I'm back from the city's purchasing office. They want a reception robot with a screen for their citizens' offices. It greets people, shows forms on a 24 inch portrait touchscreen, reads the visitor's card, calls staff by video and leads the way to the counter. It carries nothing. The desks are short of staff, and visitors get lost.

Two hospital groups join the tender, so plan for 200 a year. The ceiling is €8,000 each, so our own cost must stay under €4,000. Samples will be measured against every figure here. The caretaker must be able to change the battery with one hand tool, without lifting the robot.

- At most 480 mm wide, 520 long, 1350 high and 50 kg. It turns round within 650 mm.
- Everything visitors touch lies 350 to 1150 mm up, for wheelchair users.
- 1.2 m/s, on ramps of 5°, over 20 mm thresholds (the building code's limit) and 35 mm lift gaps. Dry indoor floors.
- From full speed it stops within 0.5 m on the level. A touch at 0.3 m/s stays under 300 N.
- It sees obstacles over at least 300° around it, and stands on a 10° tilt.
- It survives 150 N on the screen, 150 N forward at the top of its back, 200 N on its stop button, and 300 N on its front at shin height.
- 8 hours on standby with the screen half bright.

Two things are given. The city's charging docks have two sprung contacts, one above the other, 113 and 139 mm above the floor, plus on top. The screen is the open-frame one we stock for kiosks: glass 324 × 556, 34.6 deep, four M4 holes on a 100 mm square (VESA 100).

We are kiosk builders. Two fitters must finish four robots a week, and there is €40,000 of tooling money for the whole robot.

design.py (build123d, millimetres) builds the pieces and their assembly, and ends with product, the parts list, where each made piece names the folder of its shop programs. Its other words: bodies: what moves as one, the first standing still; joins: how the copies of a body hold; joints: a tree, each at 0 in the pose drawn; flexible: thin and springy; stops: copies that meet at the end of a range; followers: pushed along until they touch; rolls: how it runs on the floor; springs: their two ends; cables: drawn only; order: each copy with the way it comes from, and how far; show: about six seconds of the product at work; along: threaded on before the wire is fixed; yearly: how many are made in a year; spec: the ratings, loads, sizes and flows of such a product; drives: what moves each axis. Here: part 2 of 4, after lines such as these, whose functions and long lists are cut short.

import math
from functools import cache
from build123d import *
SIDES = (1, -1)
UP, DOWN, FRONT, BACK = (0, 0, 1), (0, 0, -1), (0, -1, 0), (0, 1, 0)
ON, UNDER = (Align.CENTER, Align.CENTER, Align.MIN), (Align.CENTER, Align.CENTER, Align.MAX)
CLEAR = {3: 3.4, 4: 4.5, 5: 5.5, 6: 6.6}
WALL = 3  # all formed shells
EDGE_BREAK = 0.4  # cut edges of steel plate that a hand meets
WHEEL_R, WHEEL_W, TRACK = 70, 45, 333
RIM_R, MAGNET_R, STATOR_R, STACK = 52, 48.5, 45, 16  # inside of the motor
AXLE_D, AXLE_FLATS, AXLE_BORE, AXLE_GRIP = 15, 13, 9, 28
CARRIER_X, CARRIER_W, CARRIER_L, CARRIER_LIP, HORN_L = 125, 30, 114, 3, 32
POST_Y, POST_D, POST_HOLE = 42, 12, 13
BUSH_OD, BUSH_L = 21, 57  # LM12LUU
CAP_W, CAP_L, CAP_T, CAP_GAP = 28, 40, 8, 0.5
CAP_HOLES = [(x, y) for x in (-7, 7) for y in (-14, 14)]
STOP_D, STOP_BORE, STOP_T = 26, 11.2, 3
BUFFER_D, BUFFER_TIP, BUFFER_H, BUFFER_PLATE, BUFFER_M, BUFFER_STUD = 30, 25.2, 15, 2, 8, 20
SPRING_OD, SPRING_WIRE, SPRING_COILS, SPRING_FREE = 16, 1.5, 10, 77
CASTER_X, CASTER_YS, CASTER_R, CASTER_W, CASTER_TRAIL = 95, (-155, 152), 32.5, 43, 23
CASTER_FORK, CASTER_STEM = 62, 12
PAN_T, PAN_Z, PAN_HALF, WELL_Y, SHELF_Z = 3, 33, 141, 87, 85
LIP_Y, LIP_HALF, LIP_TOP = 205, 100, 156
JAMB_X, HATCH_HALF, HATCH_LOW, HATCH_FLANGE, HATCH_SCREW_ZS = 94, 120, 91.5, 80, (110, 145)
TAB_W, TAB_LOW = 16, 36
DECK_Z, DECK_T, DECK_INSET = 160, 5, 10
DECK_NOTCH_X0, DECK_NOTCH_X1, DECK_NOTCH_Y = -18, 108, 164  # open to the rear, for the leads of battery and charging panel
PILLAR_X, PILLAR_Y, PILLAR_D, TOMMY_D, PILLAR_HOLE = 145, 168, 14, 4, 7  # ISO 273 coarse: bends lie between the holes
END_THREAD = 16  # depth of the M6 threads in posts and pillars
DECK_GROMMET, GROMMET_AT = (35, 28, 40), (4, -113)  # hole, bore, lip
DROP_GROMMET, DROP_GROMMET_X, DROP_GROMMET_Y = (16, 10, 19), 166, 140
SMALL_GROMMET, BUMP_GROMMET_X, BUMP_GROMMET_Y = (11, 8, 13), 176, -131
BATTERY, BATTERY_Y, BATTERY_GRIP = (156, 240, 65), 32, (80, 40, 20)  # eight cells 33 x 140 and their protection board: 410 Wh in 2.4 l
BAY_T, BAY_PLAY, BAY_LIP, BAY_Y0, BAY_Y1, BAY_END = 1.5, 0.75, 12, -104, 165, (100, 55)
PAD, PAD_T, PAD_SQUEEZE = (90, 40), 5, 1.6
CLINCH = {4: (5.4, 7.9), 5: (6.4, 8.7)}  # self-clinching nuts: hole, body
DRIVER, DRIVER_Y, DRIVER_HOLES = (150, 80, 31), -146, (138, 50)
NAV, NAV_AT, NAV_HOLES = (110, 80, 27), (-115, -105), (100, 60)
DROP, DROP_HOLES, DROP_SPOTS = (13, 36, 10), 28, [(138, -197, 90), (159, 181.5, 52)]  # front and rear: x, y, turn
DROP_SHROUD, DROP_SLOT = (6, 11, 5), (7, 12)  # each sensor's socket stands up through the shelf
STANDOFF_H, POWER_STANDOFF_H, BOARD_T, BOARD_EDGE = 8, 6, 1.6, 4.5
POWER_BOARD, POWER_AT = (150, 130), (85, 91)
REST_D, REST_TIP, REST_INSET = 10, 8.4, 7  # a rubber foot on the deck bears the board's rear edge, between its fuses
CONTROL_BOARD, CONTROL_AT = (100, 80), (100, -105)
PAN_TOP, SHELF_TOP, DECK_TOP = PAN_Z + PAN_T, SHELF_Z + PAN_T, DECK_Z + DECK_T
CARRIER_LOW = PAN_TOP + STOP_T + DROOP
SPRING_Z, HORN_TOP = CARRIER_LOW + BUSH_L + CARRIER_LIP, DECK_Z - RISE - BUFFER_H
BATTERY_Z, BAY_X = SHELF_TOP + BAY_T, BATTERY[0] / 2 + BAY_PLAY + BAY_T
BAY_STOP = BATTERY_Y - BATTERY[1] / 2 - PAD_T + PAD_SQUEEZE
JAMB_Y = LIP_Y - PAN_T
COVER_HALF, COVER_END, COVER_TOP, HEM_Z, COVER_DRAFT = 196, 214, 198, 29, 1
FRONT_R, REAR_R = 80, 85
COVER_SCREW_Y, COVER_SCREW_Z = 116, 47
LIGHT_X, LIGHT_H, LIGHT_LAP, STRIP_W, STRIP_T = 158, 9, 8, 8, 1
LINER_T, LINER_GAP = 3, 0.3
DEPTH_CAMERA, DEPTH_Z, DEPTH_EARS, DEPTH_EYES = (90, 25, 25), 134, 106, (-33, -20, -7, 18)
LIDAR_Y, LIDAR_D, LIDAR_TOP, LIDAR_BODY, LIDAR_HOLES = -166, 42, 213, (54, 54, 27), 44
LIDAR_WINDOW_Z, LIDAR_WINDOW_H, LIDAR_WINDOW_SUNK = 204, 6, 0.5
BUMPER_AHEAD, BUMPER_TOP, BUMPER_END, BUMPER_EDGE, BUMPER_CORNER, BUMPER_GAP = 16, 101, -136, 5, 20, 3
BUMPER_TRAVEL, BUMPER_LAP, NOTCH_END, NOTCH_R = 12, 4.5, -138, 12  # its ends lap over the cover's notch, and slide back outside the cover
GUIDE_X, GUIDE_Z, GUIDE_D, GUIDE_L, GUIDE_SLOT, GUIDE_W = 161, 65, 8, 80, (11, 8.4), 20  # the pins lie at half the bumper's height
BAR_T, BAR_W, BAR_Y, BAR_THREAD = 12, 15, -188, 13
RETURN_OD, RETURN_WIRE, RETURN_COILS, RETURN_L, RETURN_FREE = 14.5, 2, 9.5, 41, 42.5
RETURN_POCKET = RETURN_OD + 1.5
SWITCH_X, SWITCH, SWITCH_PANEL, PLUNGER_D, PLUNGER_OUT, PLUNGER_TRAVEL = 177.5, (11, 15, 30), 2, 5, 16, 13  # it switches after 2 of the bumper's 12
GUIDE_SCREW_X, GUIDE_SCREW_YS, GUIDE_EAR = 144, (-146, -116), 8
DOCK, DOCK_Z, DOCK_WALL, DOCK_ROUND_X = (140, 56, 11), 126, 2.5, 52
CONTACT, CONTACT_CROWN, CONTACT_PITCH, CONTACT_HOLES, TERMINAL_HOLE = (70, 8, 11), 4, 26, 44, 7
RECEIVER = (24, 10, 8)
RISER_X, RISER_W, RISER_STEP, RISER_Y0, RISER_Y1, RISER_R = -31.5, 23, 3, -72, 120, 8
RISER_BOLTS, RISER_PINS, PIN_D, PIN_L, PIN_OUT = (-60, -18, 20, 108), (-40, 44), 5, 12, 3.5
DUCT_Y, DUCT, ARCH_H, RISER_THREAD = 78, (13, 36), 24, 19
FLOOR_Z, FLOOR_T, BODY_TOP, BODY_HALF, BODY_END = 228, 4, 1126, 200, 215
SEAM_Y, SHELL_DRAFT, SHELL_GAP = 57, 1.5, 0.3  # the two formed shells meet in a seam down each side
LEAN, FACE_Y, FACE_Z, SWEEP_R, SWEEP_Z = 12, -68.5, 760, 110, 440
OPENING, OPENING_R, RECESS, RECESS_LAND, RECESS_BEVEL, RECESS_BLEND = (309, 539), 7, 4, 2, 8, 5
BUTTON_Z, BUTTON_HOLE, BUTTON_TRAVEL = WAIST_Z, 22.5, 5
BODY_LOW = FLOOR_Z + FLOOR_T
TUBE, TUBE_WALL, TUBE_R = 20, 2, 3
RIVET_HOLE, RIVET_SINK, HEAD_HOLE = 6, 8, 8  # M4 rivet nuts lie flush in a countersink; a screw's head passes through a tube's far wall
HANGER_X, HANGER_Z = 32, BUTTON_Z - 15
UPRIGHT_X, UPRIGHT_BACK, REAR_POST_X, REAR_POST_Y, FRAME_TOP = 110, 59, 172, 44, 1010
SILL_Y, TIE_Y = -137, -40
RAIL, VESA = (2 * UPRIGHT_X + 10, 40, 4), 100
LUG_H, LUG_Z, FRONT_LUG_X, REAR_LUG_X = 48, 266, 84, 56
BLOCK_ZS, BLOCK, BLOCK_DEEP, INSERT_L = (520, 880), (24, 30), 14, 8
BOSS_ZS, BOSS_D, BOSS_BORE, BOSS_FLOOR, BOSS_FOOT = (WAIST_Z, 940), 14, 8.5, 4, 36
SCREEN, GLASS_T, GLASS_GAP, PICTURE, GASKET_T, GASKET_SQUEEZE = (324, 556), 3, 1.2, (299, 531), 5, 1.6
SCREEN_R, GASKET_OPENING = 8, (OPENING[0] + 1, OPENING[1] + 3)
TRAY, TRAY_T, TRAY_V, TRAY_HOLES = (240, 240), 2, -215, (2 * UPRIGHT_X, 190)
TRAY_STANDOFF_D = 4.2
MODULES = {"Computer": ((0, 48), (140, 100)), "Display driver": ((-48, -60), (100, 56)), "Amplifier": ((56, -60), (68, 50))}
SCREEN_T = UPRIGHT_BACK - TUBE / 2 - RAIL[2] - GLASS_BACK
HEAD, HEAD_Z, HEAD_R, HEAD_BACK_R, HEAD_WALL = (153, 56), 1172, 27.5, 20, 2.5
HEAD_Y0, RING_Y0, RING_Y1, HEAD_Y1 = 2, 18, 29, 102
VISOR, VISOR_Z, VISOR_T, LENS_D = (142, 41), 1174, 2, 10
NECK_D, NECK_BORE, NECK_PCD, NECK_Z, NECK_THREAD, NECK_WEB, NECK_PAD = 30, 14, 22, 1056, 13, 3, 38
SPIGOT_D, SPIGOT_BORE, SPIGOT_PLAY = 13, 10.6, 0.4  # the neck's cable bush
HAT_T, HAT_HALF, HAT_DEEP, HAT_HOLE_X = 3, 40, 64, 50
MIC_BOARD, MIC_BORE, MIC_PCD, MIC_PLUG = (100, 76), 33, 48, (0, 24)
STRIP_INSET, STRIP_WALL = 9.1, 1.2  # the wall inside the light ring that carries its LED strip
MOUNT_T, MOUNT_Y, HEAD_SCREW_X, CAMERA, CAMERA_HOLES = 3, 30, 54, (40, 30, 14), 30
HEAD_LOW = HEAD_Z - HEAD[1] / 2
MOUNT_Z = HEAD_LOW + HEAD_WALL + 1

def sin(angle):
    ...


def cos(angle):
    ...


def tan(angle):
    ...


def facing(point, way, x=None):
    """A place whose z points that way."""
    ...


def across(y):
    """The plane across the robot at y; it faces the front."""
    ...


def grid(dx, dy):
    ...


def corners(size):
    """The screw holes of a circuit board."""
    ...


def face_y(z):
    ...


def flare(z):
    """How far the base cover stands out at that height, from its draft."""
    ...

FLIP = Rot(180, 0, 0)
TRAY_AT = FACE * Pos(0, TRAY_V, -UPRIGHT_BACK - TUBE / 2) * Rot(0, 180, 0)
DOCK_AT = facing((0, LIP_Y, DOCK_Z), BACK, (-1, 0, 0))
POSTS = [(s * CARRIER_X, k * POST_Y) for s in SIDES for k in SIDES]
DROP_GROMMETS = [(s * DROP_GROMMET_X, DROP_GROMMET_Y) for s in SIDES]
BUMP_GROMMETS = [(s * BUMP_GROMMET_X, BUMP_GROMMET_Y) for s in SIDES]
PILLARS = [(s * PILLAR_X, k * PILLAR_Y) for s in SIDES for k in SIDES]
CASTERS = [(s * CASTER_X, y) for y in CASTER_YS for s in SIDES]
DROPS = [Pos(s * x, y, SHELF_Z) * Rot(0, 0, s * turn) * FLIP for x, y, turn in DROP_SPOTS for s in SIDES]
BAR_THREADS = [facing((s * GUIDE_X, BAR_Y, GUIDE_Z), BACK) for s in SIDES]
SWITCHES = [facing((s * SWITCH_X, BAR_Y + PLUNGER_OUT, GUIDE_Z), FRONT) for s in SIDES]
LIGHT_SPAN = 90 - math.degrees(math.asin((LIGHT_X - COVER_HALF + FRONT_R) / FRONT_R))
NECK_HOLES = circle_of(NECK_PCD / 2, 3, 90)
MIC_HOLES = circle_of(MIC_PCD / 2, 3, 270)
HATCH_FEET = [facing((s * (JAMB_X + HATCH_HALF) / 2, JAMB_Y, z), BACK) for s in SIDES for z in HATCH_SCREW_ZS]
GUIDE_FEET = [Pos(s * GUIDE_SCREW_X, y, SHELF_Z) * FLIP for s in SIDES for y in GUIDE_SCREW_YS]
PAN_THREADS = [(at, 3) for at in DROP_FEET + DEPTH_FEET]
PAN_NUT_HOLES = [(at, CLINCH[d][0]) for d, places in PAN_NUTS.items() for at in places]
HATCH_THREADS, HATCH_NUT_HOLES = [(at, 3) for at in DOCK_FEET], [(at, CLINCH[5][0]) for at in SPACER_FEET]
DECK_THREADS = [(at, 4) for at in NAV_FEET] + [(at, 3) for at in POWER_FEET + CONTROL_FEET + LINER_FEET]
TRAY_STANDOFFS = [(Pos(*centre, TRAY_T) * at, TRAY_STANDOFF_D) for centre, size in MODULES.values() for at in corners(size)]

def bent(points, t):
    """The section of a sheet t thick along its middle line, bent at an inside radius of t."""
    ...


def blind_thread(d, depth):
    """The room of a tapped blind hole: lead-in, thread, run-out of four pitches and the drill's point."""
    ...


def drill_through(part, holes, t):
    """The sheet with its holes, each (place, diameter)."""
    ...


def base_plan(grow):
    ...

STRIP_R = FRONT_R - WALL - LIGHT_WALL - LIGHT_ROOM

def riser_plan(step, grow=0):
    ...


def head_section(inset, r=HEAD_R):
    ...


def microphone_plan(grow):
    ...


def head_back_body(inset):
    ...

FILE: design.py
def make_head_back():
    seat = MOUNT_Y + MOUNT_T
    with BuildPart() as back:
        add(head_back_body(0))
        add(head_back_body(HEAD_WALL), mode=Mode.SUBTRACT)
        with Locations((0, SEAM_Y + NECK_PAD / 2 + 0.3, HEAD_LOW)):  # slides onto the neck's pad
            Box(NECK_PAD + 0.5, HEAD_Y1, 3 * HEAD_WALL, align=(Align.CENTER, Align.MAX, Align.CENTER), mode=Mode.SUBTRACT)
        with Locations(*[facing((s * HEAD_SCREW_X, seat, HEAD_Z), BACK) for s in SIDES]):  # screw wells
            Cylinder(5.5, HEAD_Y1 - seat - 1, align=ON)
            Cylinder(1.7, 10, mode=Mode.SUBTRACT)
            with Locations((0, 0, BOSS_FLOOR)):
                Cylinder(3.75, HEAD_Y1, align=ON, mode=Mode.SUBTRACT)
    return back.part


def make_head_window():
    with BuildPart() as window:
        with BuildSketch():
            SlotOverall(*VISOR)
            Circle(LENS_D / 2 + 0.3, mode=Mode.SUBTRACT)
        extrude(amount=VISOR_T)
    return window.part


# ---- Chassis and suspension ----

def make_chassis_pan():
    """A well for the wheels' carriers, a shelf over each pair of casters, a lip in front, two jambs for the battery hatch behind, and four tabs for the cover."""
    t, bend = PAN_T / 2, 2 * PAN_T
    front, rear = [[(k * (WELL_Y + t), PAN_Z + t), (k * (WELL_Y + t), SHELF_Z + t), (k * (y - t), SHELF_Z + t), (k * (y - t), LIP_TOP)] for k, y in ((-1, LIP_Y), (1, JAMB_Y))]
    tab_x = [COVER_HALF + flare(z) - (WALL + t) / cos(COVER_DRAFT) for z in (SHELF_Z + t, TAB_LOW)]
    edge, sill = tab_x[0] - bend, JAMB_Y - bend - 6
    quarter = [(PAN_HALF, WELL_Y + bend + 5), (edge, COVER_SCREW_Y - TAB_W / 2), (edge, COVER_SCREW_Y + TAB_W / 2), (edge - 4, 150), (177, 177), (150, JAMB_Y - bend - 1)]
    right = [(LIP_HALF, -LIP_Y - 1), (LIP_HALF, bend + 6 - LIP_Y), *[(x, -y) for x, y in quarter[::-1]], *quarter, (HATCH_HALF, sill), (HATCH_HALF, LIP_Y), (JAMB_X, LIP_Y), (JAMB_X, sill)]
    with BuildPart() as pan:
        with BuildSketch(Plane.YZ):
            add(bent(front[::-1] + rear, PAN_T))
        extrude(amount=COVER_HALF, both=True)
        with BuildSketch():
            Polygon(*right, *[(-x, y) for x, y in right[::-1]], align=None)
        extrude(amount=LIP_TOP, mode=Mode.INTERSECT)
        for side in SIDES:
            with BuildSketch(*[across(k * COVER_SCREW_Y) for k in SIDES]):
                add(bent([(side * (edge - 5), SHELF_Z + t), (side * tab_x[0], SHELF_Z + t), (side * tab_x[1], TAB_LOW)], PAN_T))
            extrude(amount=TAB_W / 2, both=True)
        with BuildSketch(Plane.XY.offset(SHELF_Z)):  # ears for the front drop sensors
            for side in SIDES:
                Polygon(*[(side * x, -y) for x, y in ((LIP_HALF + 12, 177), (LIP_HALF + 12, LIP_Y - 1), (160, LIP_Y - 1), (177, 177))][::side], align=None)
        extrude(amount=PAN_T)
        with BuildSketch():
            with Locations(*POSTS):
                Circle(CLEAR[6] / 2)
            with Locations(*PILLARS):
                Circle(PILLAR_HOLE / 2)
            with Locations(*CASTERS):
                Circle(CASTER_STEM / 2 + 0.2)
            with Locations(*BUMP_GROMMETS):
                Circle(SMALL_GROMMET[0] / 2)
            with Locations(*[Pos(0, 0, -SHELF_Z) * at * FLIP for at in DROPS]):
                RectangleRounded(*DROP_SLOT, 1.5)
            with Locations(*[(s * PAN_HALF, 0) for s in SIDES]):  # axle and cap come up through here
                RectangleRounded(2 * (PAN_HALF - CARRIER_X) + CAP_W + 4, CAP_L + 4, 3)
        extrude(amount=SHELF_TOP, mode=Mode.SUBTRACT)
        with BuildSketch(across(-LIP_Y)):
            with Locations((0, DEPTH_Z)):
                RectangleRounded(DEPTH_CAMERA[0] + 1, DEPTH_CAMERA[1] + 1, 4)
        extrude(amount=-PAN_T, mode=Mode.SUBTRACT)
    return drill_through(pan.part, PAN_THREADS + PAN_NUT_HOLES, PAN_T)


def make_battery_hatch():
    """Carries the charging panel and the rear cover's nuts; its flange presses the battery forward into its pad."""
    t, relief = PAN_T / 2, PAN_T + 1
    with BuildPart() as hatch:
        with BuildSketch(across(LIP_Y)):
            with Locations((0, HATCH_LOW)):
                RectangleRounded(2 * HATCH_HALF, LIP_TOP - HATCH_LOW, 4, align=(Align.CENTER, Align.MIN))
                RectangleRounded(HATCH_FLANGE + 2 * relief, 2 * (2 * PAN_T + relief), 1.5, mode=Mode.SUBTRACT)
            with Locations(*[(at.position.X, at.position.Z) for at in HATCH_FEET]):
                Circle(CLEAR[4] / 2, mode=Mode.SUBTRACT)
        extrude(amount=PAN_T)
        with BuildSketch(Plane.YZ):
            add(bent([(LIP_Y - t, DOCK_Z), (LIP_Y - t, HATCH_LOW + t), (BATTERY_Y + BATTERY[1] / 2, HATCH_LOW + t)], PAN_T))
        extrude(amount=HATCH_FLANGE / 2, both=True)
        with BuildSketch(Plane(DOCK_AT)):
            RectangleRounded(CONTACT_HOLES + 16, CONTACT_PITCH + 12, 4)
            with Locations(*[(s * DOCK_ROUND_X, 0) for s in SIDES]):
                Circle(14)
        extrude(amount=-PAN_T, mode=Mode.SUBTRACT)
    return drill_through(hatch.part, HATCH_THREADS + HATCH_NUT_HOLES, PAN_T)


LIDAR_FEET = [Pos(0, LIDAR_Y, DECK_Z) * at * FLIP for at in grid(LIDAR_HOLES, LIDAR_HOLES)]


def make_deck():
    with BuildPart() as deck:
        with BuildSketch(Plane.XY.offset(DECK_Z)):
            add(base_plan(-DECK_INSET))
            with Locations(*PILLARS):
                Circle(PILLAR_HOLE / 2, mode=Mode.SUBTRACT)
            with Locations(*POSTS, *[(RISER_X, y) for y in RISER_BOLTS]):
                Circle(CLEAR[6] / 2, mode=Mode.SUBTRACT)
            with Locations(GROMMET_AT):
                Circle(DECK_GROMMET[0] / 2, mode=Mode.SUBTRACT)
            with Locations(*DROP_GROMMETS):
                Circle(DROP_GROMMET[0] / 2, mode=Mode.SUBTRACT)
            with Locations((DECK_NOTCH_X0, DECK_NOTCH_Y)):
                RectangleRounded(DECK_NOTCH_X1 - DECK_NOTCH_X0, COVER_END, 8, align=Align.MIN, mode=Mode.SUBTRACT)
            with Locations(*[(s * 110, 108) for s in SIDES]):
                RectangleRounded(80, 60, 15, mode=Mode.SUBTRACT)
        extrude(amount=DECK_T)
    return drill_through(deck.part, DECK_THREADS + [(at, CLEAR[3]) for at in LIDAR_FEET], DECK_T)


def make_battery_tray():
    """A lipped channel, welded on both shelves and open to the rear. The battery slides in against the pad on its end wall."""
    t = BAY_T / 2
    side, floor, roof, relief = BAY_X - t, SHELF_TOP + t, BATTERY_Z + BATTERY[2] + BAY_PLAY + t, 2 * BAY_T
    half = [(side, floor), (side, roof), (side - BAY_LIP, roof)]
    with BuildPart() as tray:
        with BuildSketch(across(BAY_Y1)):
            add(bent([(-x, z) for x, z in half[::-1]] + half, BAY_T))
        extrude(amount=BAY_Y1 - BAY_Y0)
        with BuildSketch(Plane.XY.offset(SHELF_TOP)):  # the end wall is bent up out of the floor, between two reliefs
            with Locations((0, BAY_STOP + BAY_T + relief)):
                RectangleRounded(BAY_END[0] + 2 * relief, BAY_END[1], 1, align=(Align.CENTER, Align.MAX))
        extrude(amount=BAY_T, mode=Mode.SUBTRACT)
        with BuildSketch(Plane.YZ):
            add(bent([(0, floor), (BAY_STOP - t, floor), (BAY_STOP - t, BATTERY_Z + BAY_END[1])], BAY_T))
        extrude(amount=BAY_END[0] / 2, both=True)
    return tray.part


def make_battery_pad():
    with BuildPart() as pad:
        with BuildSketch():
            RectangleRounded(*PAD, 5)
        extrude(amount=PAD_T)
    return pad.part


POST_L, PILLAR_L = DECK_Z - PAN_TOP, DECK_Z - SHELF_TOP
PILLAR_TOMMY = facing((0, PILLAR_D / 2, PILLAR_L / 2), BACK)  # a bar in this hole holds it while its screws are tightened


@cache
def make_guide_post():
    """Hardened and ground shaft, h6, tapped in its soft core. Its screws are tightened with the carrier on, which sets each pair parallel."""
    with BuildPart() as post:
        Cylinder(POST_D / 2, POST_L, align=ON)
        chamfer(post.edges().filter_by(GeomType.CIRCLE), 0.5)
        with Locations(FLIP, Pos(0, 0, POST_L)):
            add(blind_thread(6, END_THREAD), mode=Mode.SUBTRACT)
    return post.part


@cache
def make_deck_pillar():
    with BuildPart() as pillar:
        Cylinder(PILLAR_D / 2, PILLAR_L, align=ON)
        chamfer(pillar.edges().filter_by(GeomType.CIRCLE), 0.5)
        with Locations(FLIP, Pos(0, 0, PILLAR_L)):
            add(blind_thread(6, END_THREAD), mode=Mode.SUBTRACT)
        with Locations(PILLAR_TOMMY):
            Hole(TOMMY_D / 2)
    return pillar.part


AXLE_SEAT, CAP_SEAT = WHEEL_R + AXLE_FLATS / 2, WHEEL_R - AXLE_FLATS / 2
AXLE_SLOT, CAP_SLOT, CAP_THREAD, BUFFER_THREAD = AXLE_D + 0.1, CAP_L + 1, 14, BUFFER_STUD + 2


@cache
def make_wheel_carrier():
    """A slide with a ball bush under each spring, and the buffer on its horn. The motor's axle bears up into its slot, and the cap clamps it by its flats."""
    with BuildPart() as carrier:
        with Locations((0, 0, CARRIER_LOW)):
            Box(CARRIER_W, CARRIER_L, SPRING_Z - CARRIER_LOW, align=ON)
            Box(CARRIER_W, HORN_L, HORN_TOP - CARRIER_LOW, align=ON)
        Box(CARRIER_W, CAP_SLOT, CAP_SEAT + CAP_GAP, align=ON, mode=Mode.SUBTRACT)
        Box(CARRIER_W, AXLE_SLOT, AXLE_SEAT, align=ON, mode=Mode.SUBTRACT)
        with Locations(*[Pos(0, s * POST_Y, CARRIER_LOW) * FLIP for s in SIDES]):  # H7 seats, with a lip that the bushes stop on
            CounterSinkHole(BUSH_OD / 2, BUSH_OD / 2 + 0.5, BUSH_L, 90)
            Hole(POST_HOLE / 2)
        with Locations(*[Pos(x, y, CAP_SEAT + CAP_GAP) * FLIP for x, y in CAP_HOLES]):
            add(blind_thread(5, CAP_THREAD), mode=Mode.SUBTRACT)
        with Locations((0, 0, HORN_TOP)):
            add(blind_thread(BUFFER_M, BUFFER_THREAD), mode=Mode.SUBTRACT)
    return carrier.part


@cache
def make_axle_cap():
    with BuildPart() as cap:
        Box(CAP_W, CAP_L, CAP_T, align=UNDER)
        with Locations(*CAP_HOLES):
            Hole(CLEAR[5] / 2)
    return cap.part


def sleeve(outer, inner, length):
    with BuildPart() as tube:
        with BuildSketch():
            Circle(outer / 2)
            Circle(inner / 2, mode=Mode.SUBTRACT)
        extrude(amount=length)
    return tube.part


@cache
def make_stop_washer():
    return sleeve(STOP_D, STOP_BORE, STOP_T)


@cache
def make_wheel_spring():
    return sleeve(SPRING_OD, SPRING_OD - 2 * SPRING_WIRE, DECK_Z - SPRING_Z)


@cache
def make_bumper_spring():
    return sleeve(RETURN_OD, RETURN_OD - 2 * RETURN_WIRE, RETURN_L)


def make_bumper_bar():
    """A bow that is bonded along the inside of the bumper. Each end takes a guide pin and works a switch."""
    grow = flare(GUIDE_Z + BAR_T / 2) + BUMPER_LAP - WALL - 0.05
    with BuildSketch() as inside:
        add(base_plan(grow - BAR_W))
        Rectangle(2 * GUIDE_X - GUIDE_W + 2, 2 * COVER_END, mode=Mode.INTERSECT)
    with BuildPart() as bar:
        with BuildSketch(Plane((0, BUMPER_LAP - BUMPER_AHEAD, GUIDE_Z - BAR_T / 2))):
            add(base_plan(grow))
            add(inside.sketch, mode=Mode.SUBTRACT)
        extrude(amount=BAR_T)
        split(bisect_by=across(BAR_Y))
        with Locations(*BAR_THREADS):
            add(blind_thread(6, BAR_THREAD), mode=Mode.SUBTRACT)
    return bar.part


@cache
def make_bumper_guide():
    """The left one. Its pin bears over 39 behind the spring's pocket, so a hit at the hem doesn't cock it; the slot is wide, so that a hit off centre
    swings the bumper about the far pin. Its nose is the stop, and its fin holds the switch."""
    nose, tail, fin = BAR_Y + BUMPER_TRAVEL, BAR_Y + GUIDE_L, BAR_Y + PLUNGER_OUT
    fin_x, roof = SWITCH_X + SWITCH[0] / 2 + 2.5, fin + SWITCH[2]
    with BuildPart() as guide:
        with Locations((GUIDE_X, (nose + tail) / 2, SHELF_Z)):
            Box(GUIDE_W, tail - nose, SHELF_Z - GUIDE_Z + GUIDE_W / 2, align=UNDER)
        with BuildSketch(Plane.XY.offset(SHELF_Z)):  # the ear with the screws, and the roof over the switch
            ear_x, ear_y = GUIDE_SCREW_X - 6, GUIDE_SCREW_YS[0] - 6
            Polygon((ear_x, tail), (ear_x, ear_y), (GUIDE_X, ear_y), (GUIDE_X, fin), (fin_x, fin), (fin_x, roof), (GUIDE_X, roof), (GUIDE_X, tail), align=None)
        extrude(amount=-GUIDE_EAR)
        with Locations((GUIDE_X, fin, SHELF_Z)):
            Box(fin_x - GUIDE_X, SWITCH_PANEL, SHELF_Z - GUIDE_Z + GUIDE_W / 2, align=(Align.MIN, Align.MIN, Align.MAX))
        with Locations((*BUMP_GROMMETS[0], SHELF_Z)):  # room for the grommet of the switch's lead
            Cylinder(SMALL_GROMMET[2] / 2 + 1, 3, align=UNDER, mode=Mode.SUBTRACT)
        with BuildSketch(Plane(BAR_THREADS[0])):
            SlotOverall(*GUIDE_SLOT)
        extrude(amount=GUIDE_L, mode=Mode.SUBTRACT)
        with Locations(BAR_THREADS[0]):
            Cylinder(RETURN_POCKET / 2, RETURN_L, align=ON, mode=Mode.SUBTRACT)
        with Locations(SWITCHES[0]):
            Box(SWITCH[0] + 0.4, SWITCH[1] + 0.4, SWITCH_PANEL, align=UNDER, mode=Mode.SUBTRACT)
        with Locations(*GUIDE_FEET[:2]):
            Cylinder(CLEAR[4] / 2, GUIDE_EAR, align=ON, mode=Mode.SUBTRACT)
    return guide.part


def make_right_bumper_guide():
    with BuildPart() as guide:
        add(mirror(make_bumper_guide(), Plane.YZ, mode=Mode.PRIVATE))
    return guide.part


PIN_SEAT = PIN_L - PIN_OUT


def make_riser():
    """The post that carries the body across the lidar slot; the trunk cables rise in its duct."""
    with BuildPart() as riser:
        with BuildSketch(Plane.XY.offset(DECK_TOP)):
            add(riser_plan(RISER_STEP))
        extrude(amount=LIDAR_TOP - DECK_TOP)
        with BuildSketch(Plane.XY.offset(LIDAR_TOP)):
            add(riser_plan(0))
        extrude(amount=FLOOR_Z - LIDAR_TOP)
        with Locations((RISER_X, DUCT_Y, DECK_TOP)):
            Box(2 * RISER_W, DUCT[1], ARCH_H, align=ON, mode=Mode.SUBTRACT)
        with BuildSketch(Plane((RISER_X, DUCT_Y, DECK_TOP))):
            RectangleRounded(*DUCT, 6)
        extrude(amount=FLOOR_Z, mode=Mode.SUBTRACT)
        with Locations(*[at for y in RISER_BOLTS for at in (Pos(RISER_X, y, FLOOR_Z), Pos(RISER_X, y, DECK_TOP) * FLIP)]):
            add(blind_thread(6, RISER_THREAD), mode=Mode.SUBTRACT)
        with Locations(*[(RISER_X, y, FLOOR_Z) for y in RISER_PINS]):  # H7 for ISO 2338 pins
            CounterSinkHole(PIN_D / 2, PIN_D / 2 + 0.3, PIN_SEAT, 90)
            Hole(PIN_D / 2 - 0.1, PIN_SEAT + 2)
    return riser.part


# ---- Welded frame of the body ----

FLOOR_PINS = [(Pos(RISER_X, y, BODY_LOW), PIN_D + 0.1) for y in RISER_PINS]


def floor_blank():
    right = [(BODY_HALF - abs(y - SEAM_Y) * tan(SHELL_DRAFT), y) for y in (-BODY_END, SEAM_Y, BODY_END)]
    with BuildPart() as floor:
        with BuildSketch(Plane.XY.offset(FLOOR_Z)) as plan:
            Polygon(*right, *[(-x, y) for x, y in right[::-1]], align=None)
            fillet(plan.vertices().group_by(Axis.Y)[0], FRONT_R)
            fillet(plan.vertices().group_by(Axis.Y)[-1], REAR_R)
            with Locations(*[(RISER_X, y) for y in RISER_BOLTS]):
                Circle(CLEAR[6] / 2, mode=Mode.SUBTRACT)
            with Locations((RISER_X, DUCT_Y)):
                RectangleRounded(DUCT[0] + 3, DUCT[1], 6, mode=Mode.SUBTRACT)
        extrude(amount=FLOOR_T)
    return drill_through(floor.part, FLOOR_PINS, FLOOR_T)


def make_body_floor():
    """Its edge shows as the dark line under the shells; a hand meets it in the lidar slot, so it is broken on both sides."""
    with BuildPart() as floor:
        add(floor_blank())
        chamfer([edge for face in floor.faces().filter_by(Plane.XY) for edge in face.outer_wire().edges()], EDGE_BREAK)
    return floor.part


def on_tube(turn, z):
    """A place on a tube's wall: the one that faces +y, turned about the tube."""
    return Rot(0, 0, turn) * facing((0, TUBE / 2, z), BACK)


UPRIGHT_Z = BODY_LOW + TUBE
UPRIGHTS = [facing((s * UPRIGHT_X, face_y(UPRIGHT_Z) + UPRIGHT_BACK / cos(LEAN), UPRIGHT_Z), (0, sin(LEAN), cos(LEAN))) for s in SIDES]
TRAY_FEET = [TRAY_AT * at for at in grid(*TRAY_HOLES)]
TUBES = {  # length, bevel of both ends, rivet nuts in one wall, holes for screws whose heads lie inside
    "Upright": ((FRAME_TOP - UPRIGHT_Z) / cos(LEAN), LEAN, [on_tube(0, (UPRIGHTS[0].inverse() * at).position.Z) for at in TRAY_FEET[::2]], []),
    "Rear post": (FRAME_TOP - BODY_LOW, 0, [on_tube(0, z - BODY_LOW) for z in BOSS_ZS], [on_tube(0, z - BODY_LOW) for z in BLOCK_ZS]),
    "Top tube": (2 * REAR_POST_X + TUBE, 0, [on_tube(0, REAR_POST_X + TUBE / 2 + s * HAT_HOLE_X) for s in SIDES], []),
    "Rear sill": (2 * REAR_POST_X - TUBE, 0, [], []),
    "Side sill": (REAR_POST_Y - TUBE / 2 - SILL_Y, 0, [], []),
    "Floor tie": (2 * UPRIGHT_X - TUBE, 0, [], []),
    "Front lug": (LUG_H, 0, [], [on_tube(0, LUG_Z - BODY_LOW)]),
    "Button hanger": (FRAME_TOP - HANGER_Z, 0, [on_tube(0, BUTTON_Z - HANGER_Z)], []),
    "Rear lug": (LUG_H, 0, [on_tube(0, LUG_Z - BODY_LOW)], []),
}


@cache
def square_tube(name):
    """Square tube to EN 10305-5, along z."""
    length, bevel, nuts, holes = TUBES[name]
    with BuildPart() as tube:
        with BuildSketch(Plane.XY.offset(-TUBE)):
            RectangleRounded(TUBE, TUBE, TUBE_R)
            RectangleRounded(TUBE - 2 * TUBE_WALL, TUBE - 2 * TUBE_WALL, TUBE_R - TUBE_WALL, mode=Mode.SUBTRACT)
        extrude(amount=length + 2 * TUBE)
        split(bisect_by=Plane(Rot(bevel, 0, 0)))
        split(bisect_by=Plane(Pos(0, 0, length) * Rot(bevel, 0, 0)), keep=Keep.BOTTOM)
        for at in nuts:
            with Locations(at):
                CounterSinkHole(RIVET_HOLE / 2, RIVET_SINK / 2, 2 * TUBE_WALL, 90)
        for at in holes:
            with Locations(at):
                Hole(CLEAR[4] / 2, TUBE)
                Hole(HEAD_HOLE / 2, 2 * TUBE_WALL)
    return tube.part


def make_upright():
    return square_tube("Upright")


def make_rear_post():
    return square_tube("Rear post")


def make_top_tube():
    return square_tube("Top tube")


def make_rear_sill():
    return square_tube("Rear sill")


def make_side_sill():
    return square_tube("Side sill")


def make_floor_tie():
    return square_tube("Floor tie")


def make_front_lug():
    return square_tube("Front lug")


def make_button_hanger():
    return square_tube("Button hanger")


def make_rear_lug():
    return square_tube("Rear lug")


@cache
def make_screen_rail():
    with BuildPart() as rail:
        Box(*RAIL, align=ON)
        with Locations(*[(s * VESA / 2, 0) for s in SIDES]):  # VESA 100
            Hole(CLEAR[4] / 2)
    return rail.part


def make_screen_gasket():
    with BuildPart() as gasket:
        with BuildSketch():
            RectangleRounded(*SCREEN, SCREEN_R)
            RectangleRounded(*GASKET_OPENING, OPENING_R, mode=Mode.SUBTRACT)
        extrude(amount=GASKET_T)
    return gasket.part


def make_electronics_tray():
    t, half = TRAY_T / 2, TRAY[1] / 2 - TRAY_T / 2
    with BuildPart() as tray:
        with BuildSketch(Plane.YZ):
            add(bent([(-half, 16), (-half, t), (half, t), (half, 16)], TRAY_T))
        extrude(amount=TRAY[0] / 2, both=True)
        with Locations(*grid(*TRAY_HOLES)):
            Hole(CLEAR[4] / 2)
    return drill_through(tray.part, TRAY_STANDOFFS, TRAY_T)


HAT_DROP = NECK_Z - FRAME_TOP - TUBE
HAT_FEET = [Pos(s * HAT_HOLE_X, REAR_POST_Y - SEAM_Y, HAT_T - HAT_DROP) for s in SIDES]


def make_neck_bracket():
    t = HAT_T / 2
    half = [(HAT_HALF, -t), (HAT_HALF, t - HAT_DROP), (HAT_HOLE_X + 9, t - HAT_DROP)]
    with BuildPart() as bracket:
        with BuildSketch(Plane.XZ):
            add(bent([(-x, z) for x, z in half[::-1]] + half, HAT_T))
        extrude(amount=HAT_DEEP / 2, both=True)
        Hole(SMALL_GROMMET[0] / 2)
        with Locations(*NECK_HOLES, *HAT_FEET):
            Hole(CLEAR[4] / 2, HAT_T)
    return bracket.part


NECK_L = HEAD_LOW - NECK_WEB - NECK_Z
NECK_THREADS = [end for at in NECK_HOLES for end in (at * FLIP, at * Pos(0, 0, NECK_L))]


def make_neck_post():
    with BuildPart() as post:
        Cylinder(NECK_D / 2, NECK_L, align=ON)
        Hole(NECK_BORE / 2)
        chamfer(post.edges().filter_by(GeomType.CIRCLE), 0.5)
        with Locations(*NECK_THREADS):
            add(blind_thread(4, NECK_THREAD), mode=Mode.SUBTRACT)
    return post.part


def make_camera_mount():
    t = MOUNT_T / 2
    with BuildPart() as mount:
        with BuildSketch(Plane.YZ):
            add(bent([(SEAM_Y + NECK_PAD / 2, MOUNT_Z + t), (MOUNT_Y + t, MOUNT_Z + t), (MOUNT_Y + t, HEAD_Z)], MOUNT_T))
        extrude(amount=NECK_PAD / 2 - 1, both=True)
        with BuildSketch(across(MOUNT_Y)):
            with Locations((0, HEAD_Z + 1)):
                RectangleRounded(2 * HEAD_SCREW_X + 14, 26, 6)
        extrude(amount=-MOUNT_T)
        with BuildSketch(across(MOUNT_Y)):
            with Locations(*[(s * HEAD_SCREW_X, HEAD_Z) for s in SIDES], *[(s * CAMERA_HOLES / 2, VISOR_Z) for s in SIDES]):
                Circle(CLEAR[3] / 2)
            with Locations((0, VISOR_Z)):
                Circle(6)
        extrude(amount=-MOUNT_T, mode=Mode.SUBTRACT)
        with Locations((0, SEAM_Y, MOUNT_Z + MOUNT_T)):
            Hole((SPIGOT_D + SPIGOT_PLAY) / 2)
            with Locations(*NECK_HOLES):
                Hole(CLEAR[4] / 2)
    return mount.part


# ---- Circuit boards, bare ----

def board(size):
    with BuildPart() as plate:
        with BuildSketch():
            RectangleRounded(*size, 3)
            with Locations(*corners(size)):
                Circle(1.6, mode=Mode.SUBTRACT)
        extrude(amount=BOARD_T)
    return plate.part


def make_power_board():
    return board(POWER_BOARD)


def make_controller_board():
    return board(CONTROL_BOARD)


def make_microphone_board():
    with BuildPart() as plate:
        with BuildSketch():
            add(microphone_plan(0))
            Circle(MIC_BORE / 2, mode=Mode.SUBTRACT)
            with Locations(*MIC_HOLES):
                Circle(1.6, mode=Mode.SUBTRACT)
        extrude(amount=BOARD_T)
    return plate.part


# ---- Bought: fasteners ----

HEADS = {"ISO4762": {3: (5.5, 3), 4: (7, 4), 5: (8.5, 5), 6: (10, 6)}, "ISO7380": {4: (7.6, 2.2), 5: (9.5, 2.75), 6: (10.5, 3.3)},
         "ISO7045": {3: (5.6, 2.4)}, "ISO10642": {3: (6.7, 1.86), 4: (8.96, 2.48)}, "TAPPING": {2.9: (5.5, 2.41), 3.5: (6.6, 2.9)}}

@cache
def make_screw(size):
    kind, thread = size.split()
    d, length = map(float, thread.lstrip("M").split("x"))
    across_head, high = HEADS[kind][d]
    r, head = d / 2, across_head / 2
    tip = [(0, -length), (0.2, -length), (r, 0.8 * d - length)] if kind == "TAPPING" else [(0, -length), (0.4 * d, -length), (r, 0.1 * d - length)]
    with BuildPart() as screw:
        with BuildSketch(Plane.XZ):
            with BuildLine():
                if kind == "ISO10642":
                    Polyline(*tip, (r, -high), (head, 0), (0, 0), close=True)
                elif kind == "ISO4762":
                    Polyline(*tip, (r, 0), (head, 0), (head, 0.9 * high), (head - 0.1 * high, high), (0, high), close=True)
                else:
                    rim = high * (0.15 if kind == "ISO7380" else 0.45)
                    Polyline((0.45 * head, high), (0, high), *tip, (r, 0), (head, 0), (head, rim))
                    RadiusArc((0.45 * head, high), (head, rim), 1.1 * head)
            make_face()
        revolve(axis=Axis.Z)
        with BuildSketch(Plane.XY.offset(0 if kind == "ISO10642" else high)):
            if kind in ("ISO7045", "TAPPING"):
                Rectangle(0.8 * d, 0.2 * d)
                Rectangle(0.2 * d, 0.8 * d)
            else:
                RegularPolygon(d * (0.4 if kind == "ISO4762" else 0.32), 6, major_radius=False)
        extrude(amount=-0.6 * high, mode=Mode.SUBTRACT)
    return screw.part


def hexagon(flats, high, bore):
    with BuildPart() as nut:
        Cylinder(0.59 * flats, high, align=ON)
        chamfer(nut.edges().filter_by(GeomType.CIRCLE), 0.08 * flats if high > 2 else 0.5)
        with BuildSketch():
            RegularPolygon(flats / 2, 6, major_radius=False)
            if bore:
                Circle(bore / 2, mode=Mode.SUBTRACT)
        extrude(amount=high, mode=Mode.INTERSECT)
    return nut.part


@cache
def make_lock_nut(d):
    flats, high, whole, top = {4: (7, 3.2, 5, 5.6), 12: (18, 10.8, 14.4, 14.4)}[d]
    with BuildPart() as nut:
        add(hexagon(flats, high, d))
        with Locations((0, 0, high)):
            Cone(0.47 * flats, top / 2, whole - high, align=ON)
        Hole(d / 2)
    return nut.part


@cache
def make_clinch_nut(d):
    shank, body = CLINCH[d]
    return turned((d / 2, -0.9), (shank / 2, -0.9), (shank / 2, 0), (body / 2, 0), (body / 2, 2), (d / 2, 2))


@cache
def make_clinch_standoff():
    return sleeve(TRAY_STANDOFF_D, 3, TRAY_T + STANDOFF_H)


RIVET_HEAD, RIVET_L, RIVET_THREAD = (6.9, 0.5), 10, 4.5


@cache
def make_rivet_nut():
    r, head = RIVET_HOLE / 2, RIVET_HEAD[0] / 2
    # the collar that folds up behind the wall in setting is left off
    return turned((2, -RIVET_L), (r - 0.4, -RIVET_L), (r, 0.4 - RIVET_L), (r, 0), (head, 0), (head, RIVET_HEAD[1]), (2.35, RIVET_HEAD[1]), (2.35, RIVET_THREAD - RIVET_L), (2, RIVET_THREAD - RIVET_L))


@cache
def make_cable_clip():
    with BuildPart() as clip:
        Box(12, 12, 0.8, align=ON)
        Box(3.6, 10, 9.2, align=ON)
        with Locations((0, 0, 0.8)):
            Box(12, 8, 7.4, align=ON, mode=Mode.SUBTRACT)
    return clip.part


WASHER_T = 2.5


@cache
def make_caster_washer():
    return sleeve(24, 13, WASHER_T)


TAG_T, TAG_L = 0.8, 12


@cache
def make_spring_washer():
    with BuildPart() as washer:
        add(sleeve(6.2, 3.1, TAG_T))
        Box(6.2, 0.4, TAG_T, align=(Align.MIN, Align.CENTER, Align.MIN), mode=Mode.SUBTRACT)
    return washer.part


@cache
def make_ring_terminal():
    """Its barrel points along x."""
    with BuildPart() as terminal:
        with BuildSketch():
            Circle(3.2)
            Rectangle(TAG_L / 2, 3, align=(Align.MIN, Align.CENTER))
            Circle(1.6, mode=Mode.SUBTRACT)
        extrude(amount=TAG_T)
        with Locations(facing((TAG_L, 0, TAG_T / 2), (1, 0, 0))):
            Cylinder(2.2, TAG_L / 2 + 1, align=UNDER)
    return terminal.part


@cache
def make_insert():
    with BuildPart() as insert:
        Cylinder(2.5, INSERT_L, align=UNDER)
        Hole(2)
    return insert.part


@cache
def make_dowel_pin():
    with BuildPart() as pin:
        Cylinder(PIN_D / 2, PIN_L, align=ON)
        chamfer(pin.edges().filter_by(GeomType.CIRCLE), 0.5)
    return pin.part


@cache
def make_standoff(high):
    with BuildPart() as standoff:
        add(hexagon(5.5, high, 0))
        Cylinder(1.5, 6, align=UNDER)
        chamfer(standoff.edges().group_by(Axis.Z)[0], 0.3)
        with Locations((0, 0, high)):
            Hole(1.5, min(6, high - 1))
    return standoff.part


SHOULDER_SCREWS = {8: (6, 11, 2.5, 13, 5.5, 4)}  # ISO 7379: thread, its length, undercut, head, its height, key


@cache
def make_shoulder_screw(d, length):
    """Its shoulder stands on z = 0."""
    m, reach, undercut, head, high, key = SHOULDER_SCREWS[d]
    r, top = d / 2 - 0.02, length + high
    with BuildPart() as screw:
        with BuildSketch(Plane.XZ):
            Polygon((0, -reach), (m / 2 - 0.5, -reach), (m / 2, 0.5 - reach), (m / 2, -undercut), (0.39 * m, -undercut), (0.39 * m, 0), (r, 0), (r, length),
                    (head / 2, length), (head / 2, top - 0.5), (head / 2 - 0.5, top), (0, top), align=None)
        revolve(axis=Axis.Z)
        with BuildSketch(Plane.XY.offset(top)):
            RegularPolygon(key / 2, 6, major_radius=False)
        extrude(amount=-0.6 * high, mode=Mode.SUBTRACT)
    return screw.part


def turned(*profile):
    """A round part from its half section: r, z."""
    with BuildPart() as part:
        with BuildSketch(Plane.XZ):
            Polygon(*profile, align=None)
        revolve(axis=Axis.Z)
    return part.part


@cache
def make_bush():
    """Its bore is drawn with its running play and its outside with the film of retaining compound; balls and grooves are left off"""
    bore, seat = POST_D / 2 + 0.02, BUSH_OD / 2 - 0.02
    return turned((bore, 0), (seat - 0.5, 0), (seat, 0.5), (seat, BUSH_L - 0.5), (seat - 0.5, BUSH_L), (bore, BUSH_L))


@cache
def make_buffer_stud():
    with BuildPart() as stud:
        with Locations((0, 0, BUFFER_STUD / 2)):
            Cylinder(BUFFER_M / 2, BUFFER_STUD)
        chamfer(stud.edges().group_by(Axis.Z)[-1], BUFFER_M * 0.1)
        with Locations((0, 0, -BUFFER_PLATE / 2)):
            Cylinder(BUFFER_D / 2 - 1, BUFFER_PLATE)
    return stud.part


@cache
def make_buffer():
    with BuildPart() as foot:
        with Locations((0, 0, -BUFFER_H / 2)):
            Cone(BUFFER_TIP / 2, BUFFER_D / 2, BUFFER_H)
        fillet(foot.edges().group_by(Axis.Z)[0], 0.06 * BUFFER_D)
        with Locations((0, 0, -BUFFER_PLATE / 2)):
            Cylinder(BUFFER_D / 2 - 1, BUFFER_PLATE, mode=Mode.SUBTRACT)  # rubber reaches round the plate's edge
    return foot.part


def make_board_rest():
    with BuildPart() as rest:
        Cone(REST_TIP / 2, REST_D / 2, POWER_STANDOFF_H, align=UNDER)
    return rest.part


@cache
def make_grommet(hole, bore, flange, panel):
    """The panel lies between z = 0 and -panel."""
    r, lip = hole / 2, flange / 2
    return turned((bore / 2, -panel - 2), (lip - 1, -panel - 2), (lip, -panel), (r, -panel), (r, 0), (lip, 0), (lip - 1, 2), (bore / 2, 2))


# ---- Bought: hub motor, z outward from the middle of the tyre; inside ----

HUB_W, HUB_WALL, BEARING, BEARING_ZS, TEETH, POLES = 44, 4, (32, 9), (9, -19), 27, 30
FLATS_END = CARRIER_X + CARRIER_W / 2 - TRACK / 2
AXLE_IN = FLATS_END - AXLE_GRIP
SHOULDER_R_AXLE, YOKE_R = 9.5, 30


@cache
def make_motor_axle():
    r, low, high = AXLE_D / 2, BEARING_ZS[1] + BEARING[1], BEARING_ZS[0]
    with BuildPart() as axle:
        add(turned((AXLE_BORE / 2, AXLE_IN), (r - 0.5, AXLE_IN), (r, AXLE_IN + 0.5), (r, low), (SHOULDER_R_AXLE, low), (SHOULDER_R_AXLE, high),
                   (r, high), (r, high + BEARING[1]), (0, high + BEARING[1]), (0, 0), (AXLE_BORE / 2, 0)))
        with Locations(*[(0, s * (AXLE_FLATS / 2 + 2), FLATS_END) for s in SIDES]):
            Box(AXLE_D, 4, FLATS_END - AXLE_IN, align=UNDER, mode=Mode.SUBTRACT)
        with Locations(facing((0, 0, -6), BACK)):  # the leads come out to the windings here
            Cylinder(3, AXLE_D, align=ON, mode=Mode.SUBTRACT)
    return axle.part


@cache
def make_motor_stator():
    with BuildPart() as stator:
        with BuildSketch():
            Circle(STATOR_R)
            Circle(STATOR_R - 2, mode=Mode.SUBTRACT)
            with PolarLocations(STATOR_R - 1, TEETH, 180 / TEETH):
                Rectangle(4, 2, mode=Mode.SUBTRACT)
            with PolarLocations((YOKE_R + STATOR_R) / 2 - 1, TEETH):
                Rectangle(STATOR_R - YOKE_R, 4)
            Circle(YOKE_R)
            Circle(SHOULDER_R_AXLE, mode=Mode.SUBTRACT)
        extrude(amount=STACK / 2, both=True)
        with Locations((0, 0, -2)):
            Cylinder(YOKE_R - 8, STACK, align=UNDER, mode=Mode.SUBTRACT)
    return stator.part


@cache
def make_motor_windings():
    with BuildPart() as windings:
        with BuildSketch(Plane.XZ):
            with Locations(((YOKE_R + STATOR_R) / 2 - 1, 0)):
                RectangleRounded(STATOR_R - YOKE_R - 3, STACK + 10, 4)
        revolve(axis=Axis.Z)
        with PolarLocations((YOKE_R + STATOR_R) / 2 - 1, TEETH):
            Box(STATOR_R - YOKE_R, 4, STACK, mode=Mode.SUBTRACT)
    return windings.part


@cache
def make_motor_encoder():
    with BuildPart() as encoder:
        with BuildSketch(Plane.XY.offset(-STACK / 2)):
            Circle(YOKE_R - 0.5)
            Circle(YOKE_R - 8, mode=Mode.SUBTRACT)
        extrude(amount=-BOARD_T)
        with Locations((0, 0, -STACK / 2 - BOARD_T)):
            with PolarLocations(YOKE_R - 4, 4, 30, 160):  # three Hall sensors and the encoder's read head
                Box(4, 6, 2, align=UNDER)
    return encoder.part


@cache
def make_motor_magnets():
    with BuildPart() as magnets:
        with BuildSketch():
            Circle(MAGNET_R)
            Circle(STATOR_R + 0.5, mode=Mode.SUBTRACT)
            with PolarLocations(STATOR_R + 1, POLES):
                Rectangle(4, 1, mode=Mode.SUBTRACT)
        extrude(amount=STACK / 2, both=True)
    return magnets.part


@cache
def make_motor_hub():
    out, seat, z = HUB_W / 2, BEARING[0] / 2, BEARING_ZS[0]
    wall = out - HUB_WALL
    return turned((0, out), (0, wall + 1), (seat - 3, wall + 1), (seat - 3, wall), (seat, wall), (seat, z), (seat + 4, z), (seat + 4, wall),
                  (MAGNET_R, wall), (MAGNET_R, -wall), (RIM_R, -wall), (RIM_R, out))


@cache
def make_motor_cover():
    out, seat, z = -HUB_W / 2, BEARING[0] / 2, BEARING_ZS[1]
    wall = out + HUB_WALL
    return turned((AXLE_D / 2 + 0.5, out), (RIM_R, out), (RIM_R, wall), (seat + 4, wall), (seat + 4, z + BEARING[1]), (seat, z + BEARING[1]), (seat, z),
                  (seat - 3, z), (seat - 3, z - 1), (AXLE_D / 2 + 0.5, z - 1))


@cache
def make_motor_tyre():
    with BuildPart() as tyre:
        with BuildSketch(Plane.XZ) as tread:
            with Locations((RIM_R, 0)):
                Rectangle(WHEEL_R - RIM_R, WHEEL_W, align=(Align.MIN, Align.CENTER))
            fillet(tread.vertices().group_by(Axis.X)[-1], WHEEL_R - RIM_R - 1)
        revolve(axis=Axis.Z)
    return tyre.part


@cache
def make_bearing_inner():
    return sleeve(20.4, AXLE_D, BEARING[1])


@cache
def make_bearing_outer():
    return sleeve(BEARING[0], 20.5, BEARING[1])


# ---- Bought: caster, z = 0 on the floor under its stem ----

RACE_R, RACE_Z, FORK_T, STEM_L, BOLT_D = 24, 75.5, 2.5, 25, 8
CASTER_HUB = facing((0, -CASTER_TRAIL, CASTER_R), (1, 0, 0))


@cache
def make_caster_stem():
    r, rivet = CASTER_STEM / 2, RACE_Z - FORK_T - 0.1
    return turned((0, rivet - 3), (13, rivet - 3), (13, rivet), (8, rivet), (8, RACE_Z), (RACE_R, RACE_Z), (RACE_R, SHELF_Z - 4), (RACE_R - 4, SHELF_Z),
                  (r, SHELF_Z), (r, SHELF_Z + STEM_L - 1), (r - 1, SHELF_Z + STEM_L), (0, SHELF_Z + STEM_L))


@cache
def make_caster_fork():
    with BuildPart() as fork:
        with BuildSketch(Plane.YZ):
            with Locations((-CASTER_TRAIL, CASTER_R)):
                Circle(16)
            Polygon((RACE_R, RACE_Z), (-RACE_R - 3, RACE_Z), (-CASTER_TRAIL - 15.9, CASTER_R + 1), (11 - CASTER_TRAIL, CASTER_R - 11.5), (RACE_R, RACE_Z - 8), align=None)
        extrude(amount=CASTER_FORK / 2, both=True)
        with Locations((0, 0, RACE_Z - FORK_T)):
            Box(CASTER_FORK - 2 * FORK_T, 4 * CASTER_R, RACE_Z, align=UNDER, mode=Mode.SUBTRACT)
        Cylinder(8.05, 2 * SHELF_Z, mode=Mode.SUBTRACT)
        with Locations(CASTER_HUB):  # the axle bolt with its head and nut
            Cylinder(BOLT_D / 2, CASTER_FORK)
            with Locations(*[turn * Pos(0, 0, CASTER_FORK / 2) for turn in (Pos(), FLIP)]):
                add(hexagon(13, 4.5, 0))
            with Locations(*[turn * Pos(0, 0, CASTER_W / 2 + 0.2) for turn in (Pos(), FLIP)]):
                Cylinder(7, (CASTER_FORK - CASTER_W) / 2 - 1, align=ON)
    return fork.part


@cache
def make_caster_wheel():
    with BuildPart() as wheel:
        Cylinder(CASTER_R, CASTER_W)
        fillet(wheel.edges().filter_by(GeomType.CIRCLE), 11)
        with Locations(*[turn * Pos(0, 0, CASTER_W / 2 - 5) for turn in (Pos(), FLIP)]):
            add(sleeve(38, 24, 5), mode=Mode.SUBTRACT)
        Hole(BOLT_D / 2 + 0.03)
    return wheel.part


# ---- Bought: electric units ----

PLUG_H, SOCKET_DEEP, FLANGE_T = 8, 4, 2
BATTERY_PLUG = facing((64, BATTERY[1] / 2, BATTERY[2] / 2), BACK)
DRIVER_PLUGS = {"left": facing((DRIVER[0] / 2 - 12, 20, 20), (1, 0, 0)), "right": facing((12 - DRIVER[0] / 2, 20, 20), (-1, 0, 0)),
                "halt": Pos(-24, 33, DRIVER[2]), "power": Pos(-3, 33, DRIVER[2]), "data": Pos(18, 33, DRIVER[2])}
DROP_PLUG = Pos(0, 0, -DROP_SHROUD[2]) * FLIP * Rot(0, 0, 90)
RECEIVER_PLUG = Pos(0, 0, -RECEIVER[2]) * FLIP
NAV_PLUGS = {**{name: facing((NAV[0] / 2 - 10, y, 16), (1, 0, 0)) for name, y in (("lidar", -26), ("camera", -6), ("controller", 20))},
             "power": facing((5, NAV[1] / 2, 16), BACK), "network": facing((30, NAV[1] / 2, 10), BACK)}
LIDAR_PLUG = facing((-LIDAR_BODY[0] / 2, 0, 16), (-1, 0, 0))
DEPTH_NOSE = PAN_T + 2
DEPTH_PLUG = Pos(-2, 0, DEPTH_CAMERA[2] - DEPTH_NOSE)
SCREEN_PLUGS = {"picture": Pos(60, -82, -SCREEN_T) * FLIP, "touch": Pos(-72, -82, -SCREEN_T) * FLIP}
MODULE_PLUGS = {  # sockets on each board behind the screen
    "Computer": {"power": (52, -38), "network": (32, -38), "display": (-52, -38), "amplifier": (8, -38), "reader": (-16, -38), "touch": (61, 14),
                 "camera": (52, 38), "head light": (34, 38), "fan": (14, 38), "microphones": (-50, 38), "right antenna": (61, -8), "left antenna": (-61, 0)},
    "Display driver": {"in": (-4, 10), "out": (-34, -10)},
    "Amplifier": {"in": (-10, 12), "right": (20, -6), "left": (-16, -14)},
}
HEAT_SINKS = {"Computer": (0, 0), "Display driver": (24, -4), "Amplifier": (1, -1)}
NFC, ANTENNA, ANTENNA_Z = (40, 32, 4), (12, 60, 1), 700


def sockets(*places, size=(12, 8)):
    """The rooms of keyed sockets, each sunk into a face."""
    with BuildPart() as room:
        Box(*size, SOCKET_DEEP, align=UNDER)
        with Locations((0, size[1] / 2)):
            Box(2, 2, SOCKET_DEEP, align=UNDER)
    return [at * room.part for at in places]


def make_battery():
    with BuildPart() as pack:
        Box(*BATTERY, align=ON)
        fillet(pack.edges(), 3)
        with BuildSketch(across(BATTERY[1] / 2)):  # a sunk handle in its rear end
            with Locations((0, BATTERY[2] / 2)):
                RectangleRounded(*BATTERY_GRIP[:2], 8)
        extrude(amount=BATTERY_GRIP[2], mode=Mode.SUBTRACT)
        with Locations((0, BATTERY[1] / 2, BATTERY[2] / 2)):
            Box(BATTERY_GRIP[0], BATTERY_GRIP[2] / 4, BATTERY_GRIP[1] / 5, align=(Align.CENTER, Align.MAX, Align.CENTER))
        add(sockets(BATTERY_PLUG, size=(16, 8)), mode=Mode.SUBTRACT)
    return pack.part


def flanged_case(size, holes, inset, fins):
    """A finned case on a base plate with four M4 holes."""
    with BuildPart() as case:
        with BuildSketch():
            RectangleRounded(*size[:2], 3)
            with Locations(*grid(*holes)):
                Circle(CLEAR[4] / 2, mode=Mode.SUBTRACT)
        extrude(amount=FLANGE_T)
        Box(size[0] - 2 * inset, *size[1:], align=ON)
        with Locations((0, 12, size[2])):
            with GridLocations(8, 0, fins, 1):
                Box(4, size[1], 4, align=(Align.CENTER, Align.MAX, Align.MAX), mode=Mode.SUBTRACT)
    return case.part


def make_motor_driver():
    return flanged_case(DRIVER, DRIVER_HOLES, 12, 14).cut(*sockets(*DRIVER_PLUGS.values(), size=(16, 8)))


def make_navigation_computer():
    return flanged_case(NAV, NAV_HOLES, 10, 10).cut(*sockets(*NAV_PLUGS.values()))


LIDAR_THREAD = 8


def make_lidar():
    with BuildPart() as lidar:
        Cylinder(LIDAR_D / 2, LIDAR_TOP - DECK_TOP, align=ON)
        fillet(lidar.edges().group_by(Axis.Z)[-1], 1)
        with BuildSketch(Plane.XY.offset(LIDAR_WINDOW_Z - DECK_TOP)):  # the band that it scans through
            Circle(LIDAR_D / 2)
            Circle(LIDAR_D / 2 - LIDAR_WINDOW_SUNK, mode=Mode.SUBTRACT)
        extrude(amount=LIDAR_WINDOW_H / 2, both=True, mode=Mode.SUBTRACT)
        with BuildSketch():
            RectangleRounded(*LIDAR_BODY[:2], 5)
        extrude(amount=LIDAR_BODY[2])
        with Locations(*[at * FLIP for at in grid(LIDAR_HOLES, LIDAR_HOLES)]):
            Hole(1.5, LIDAR_THREAD)
        add(sockets(LIDAR_PLUG), mode=Mode.SUBTRACT)
    return lidar.part


def make_depth_camera():
    """Its ears lie on the inside of the pan's front lip; z points back."""
    with BuildPart() as camera:
        with BuildSketch(Plane.XY.offset(-DEPTH_NOSE)):
            RectangleRounded(*DEPTH_CAMERA[:2], 6)
        extrude(amount=DEPTH_CAMERA[2])
        with BuildSketch():
            SlotOverall(DEPTH_EARS + 10, 10)
            with Locations(*[(s * DEPTH_EARS / 2, 0) for s in SIDES]):
                Circle(CLEAR[3] / 2, mode=Mode.SUBTRACT)
        extrude(amount=FLANGE_T)
        with Locations(*[Pos(x, 0, -DEPTH_NOSE) * FLIP for x in DEPTH_EYES]):
            Hole(4, 1)
        add(sockets(DEPTH_PLUG), mode=Mode.SUBTRACT)
    return camera.part


@cache
def make_depth_eye():
    with BuildPart() as eye:
        Cylinder(4, 1, align=ON)
    return eye.part


@cache
def make_drop_sensor():
    with BuildPart() as sensor:
        Box(*DROP, align=ON)
        fillet(sensor.edges().filter_by(Axis.Z), 2)
        with Locations((0, 0, DROP[2])):
            with GridLocations(0, DROP_HOLES, 1, 2):
                Hole(1.6)
            with GridLocations(0, 11, 1, 2):  # emitter and receiver
                Hole(3.5, 1.5)
        with BuildSketch():
            RectangleRounded(*DROP_SHROUD[:2], 1)
        extrude(amount=-DROP_SHROUD[2])
        add(sockets(DROP_PLUG, size=(8, 3.2)), mode=Mode.SUBTRACT)
    return sensor.part


def make_dock_receiver():
    with BuildPart() as receiver:
        Box(*RECEIVER, align=UNDER)
        Box(RECEIVER[0] - 8, RECEIVER[1] - 4, DOCK_WALL, align=ON)
        add(sockets(RECEIVER_PLUG, size=(8, 4)), mode=Mode.SUBTRACT)
    return receiver.part


@cache
def make_corner_strip():
    with BuildPart() as strip:
        with BuildSketch(Plane.XZ.rotated((0, 0, 2 - LIGHT_SPAN / 2))):
            with Locations((STRIP_R, -LINER_T - 1)):
                Rectangle(STRIP_T, STRIP_W, align=(Align.MIN, Align.MAX))
        revolve(axis=Axis.Z, revolution_arc=LIGHT_SPAN - 4)
    return strip.part


def make_head_strip():
    with BuildPart() as strip:
        with BuildSketch(across((RING_Y0 + RING_Y1 - STRIP_WALL) / 2)):
            add(head_section(STRIP_INSET - STRIP_T))
            add(head_section(STRIP_INSET), mode=Mode.SUBTRACT)
        extrude(amount=STRIP_W / 2, both=True)
        with Locations((0, RING_Y0, HEAD_LOW)):
            Box(2 * NECK_PAD, 3 * STRIP_W, HEAD[1] / 2, mode=Mode.SUBTRACT)
    return strip.part


VESA_THREAD = 9


def make_screen_case():
    """The front of the glass lies on z = 0."""
    with BuildPart() as case:
        with BuildSketch(Plane.XY.offset(-GLASS_T)):
            RectangleRounded(*SCREEN, SCREEN_R)
        extrude(amount=-14)
        with BuildSketch(Plane.XY.offset(-GLASS_T - 14)):
            RectangleRounded(200, 200, 12)
        extrude(amount=GLASS_T + 14 - SCREEN_T)
        with Locations(*[Pos(0, 0, -SCREEN_T) * at * FLIP for at in grid(VESA, VESA)]):  # VESA MIS-D 100, M4
            Hole(2, VESA_THREAD)
        add(sockets(*SCREEN_PLUGS.values(), size=(20, 8)), mode=Mode.SUBTRACT)
    return case.part


def make_screen_border():
    with BuildPart() as border:
        with BuildSketch():
            RectangleRounded(*SCREEN, SCREEN_R)
            Rectangle(PICTURE[0] + 2 * GLASS_GAP, PICTURE[1] + 2 * GLASS_GAP, mode=Mode.SUBTRACT)
        extrude(amount=-GLASS_T)
    return border.part


def make_screen_panel():
    with BuildPart() as panel:
        Box(*PICTURE, GLASS_T, align=UNDER)
    return panel.part


def make_module(name):
    """A bought board with its heat sink and sockets."""
    size = MODULES[name][1]
    with BuildPart() as module:
        add(board(size))
        with Locations((0, 0, BOARD_T)):
            with Locations(*MODULE_PLUGS[name].values()):
                Box(13, 9, PLUG_H, align=ON)
            with Locations(HEAT_SINKS[name]):
                Box(size[1] / 2.4, size[1] / 4, 3, align=ON)
                with GridLocations(size[1] / 15, 0, 7, 1):
                    Box(size[1] / 60, size[1] / 4, size[1] / 6, align=ON)
        add(sockets(*[Pos(*at, BOARD_T + PLUG_H) for at in MODULE_PLUGS[name].values()], size=(10, 6)), mode=Mode.SUBTRACT)
    return module.part


def make_card_reader():
    with BuildPart() as reader:
        Box(*NFC[:2], BOARD_T, align=ON)
        Box(NFC[0] / 2, NFC[1] / 2, NFC[2], align=ON)
    return reader.part


@cache
def make_antenna():
    with BuildPart() as antenna:
        Box(*ANTENNA, align=UNDER)
    return antenna.part


CAMERA_THREAD = 6


def make_camera():
    """Its back lies on z = 0, and it looks along z."""
    with BuildPart() as camera:
        with BuildSketch():
            RectangleRounded(*CAMERA[:2], 3)
        extrude(amount=CAMERA[2])
        Cylinder(LENS_D / 2 + 2, MOUNT_Y - HEAD_Y0 - VISOR_T - 0.5, align=ON)
        with Locations(*[Pos(s * CAMERA_HOLES / 2, 0) * FLIP for s in SIDES]):
            Hole(1.5, CAMERA_THREAD)
        add(sockets(FLIP, size=(8, 4)), mode=Mode.SUBTRACT)
    return camera.part


def make_camera_lens():
    with BuildPart() as lens:
        with Locations((0, 0, MOUNT_Y - HEAD_Y0 - VISOR_T - 0.5)):
            Cylinder(LENS_D / 2, VISOR_T + 0.4, align=ON)
        fillet(lens.edges().group_by(Axis.Z)[-1], 1)
    return lens.part


BASKET, BASKET_DEEP, SPEAKER_MAGNET = 35, 20, (50, 22, 8)
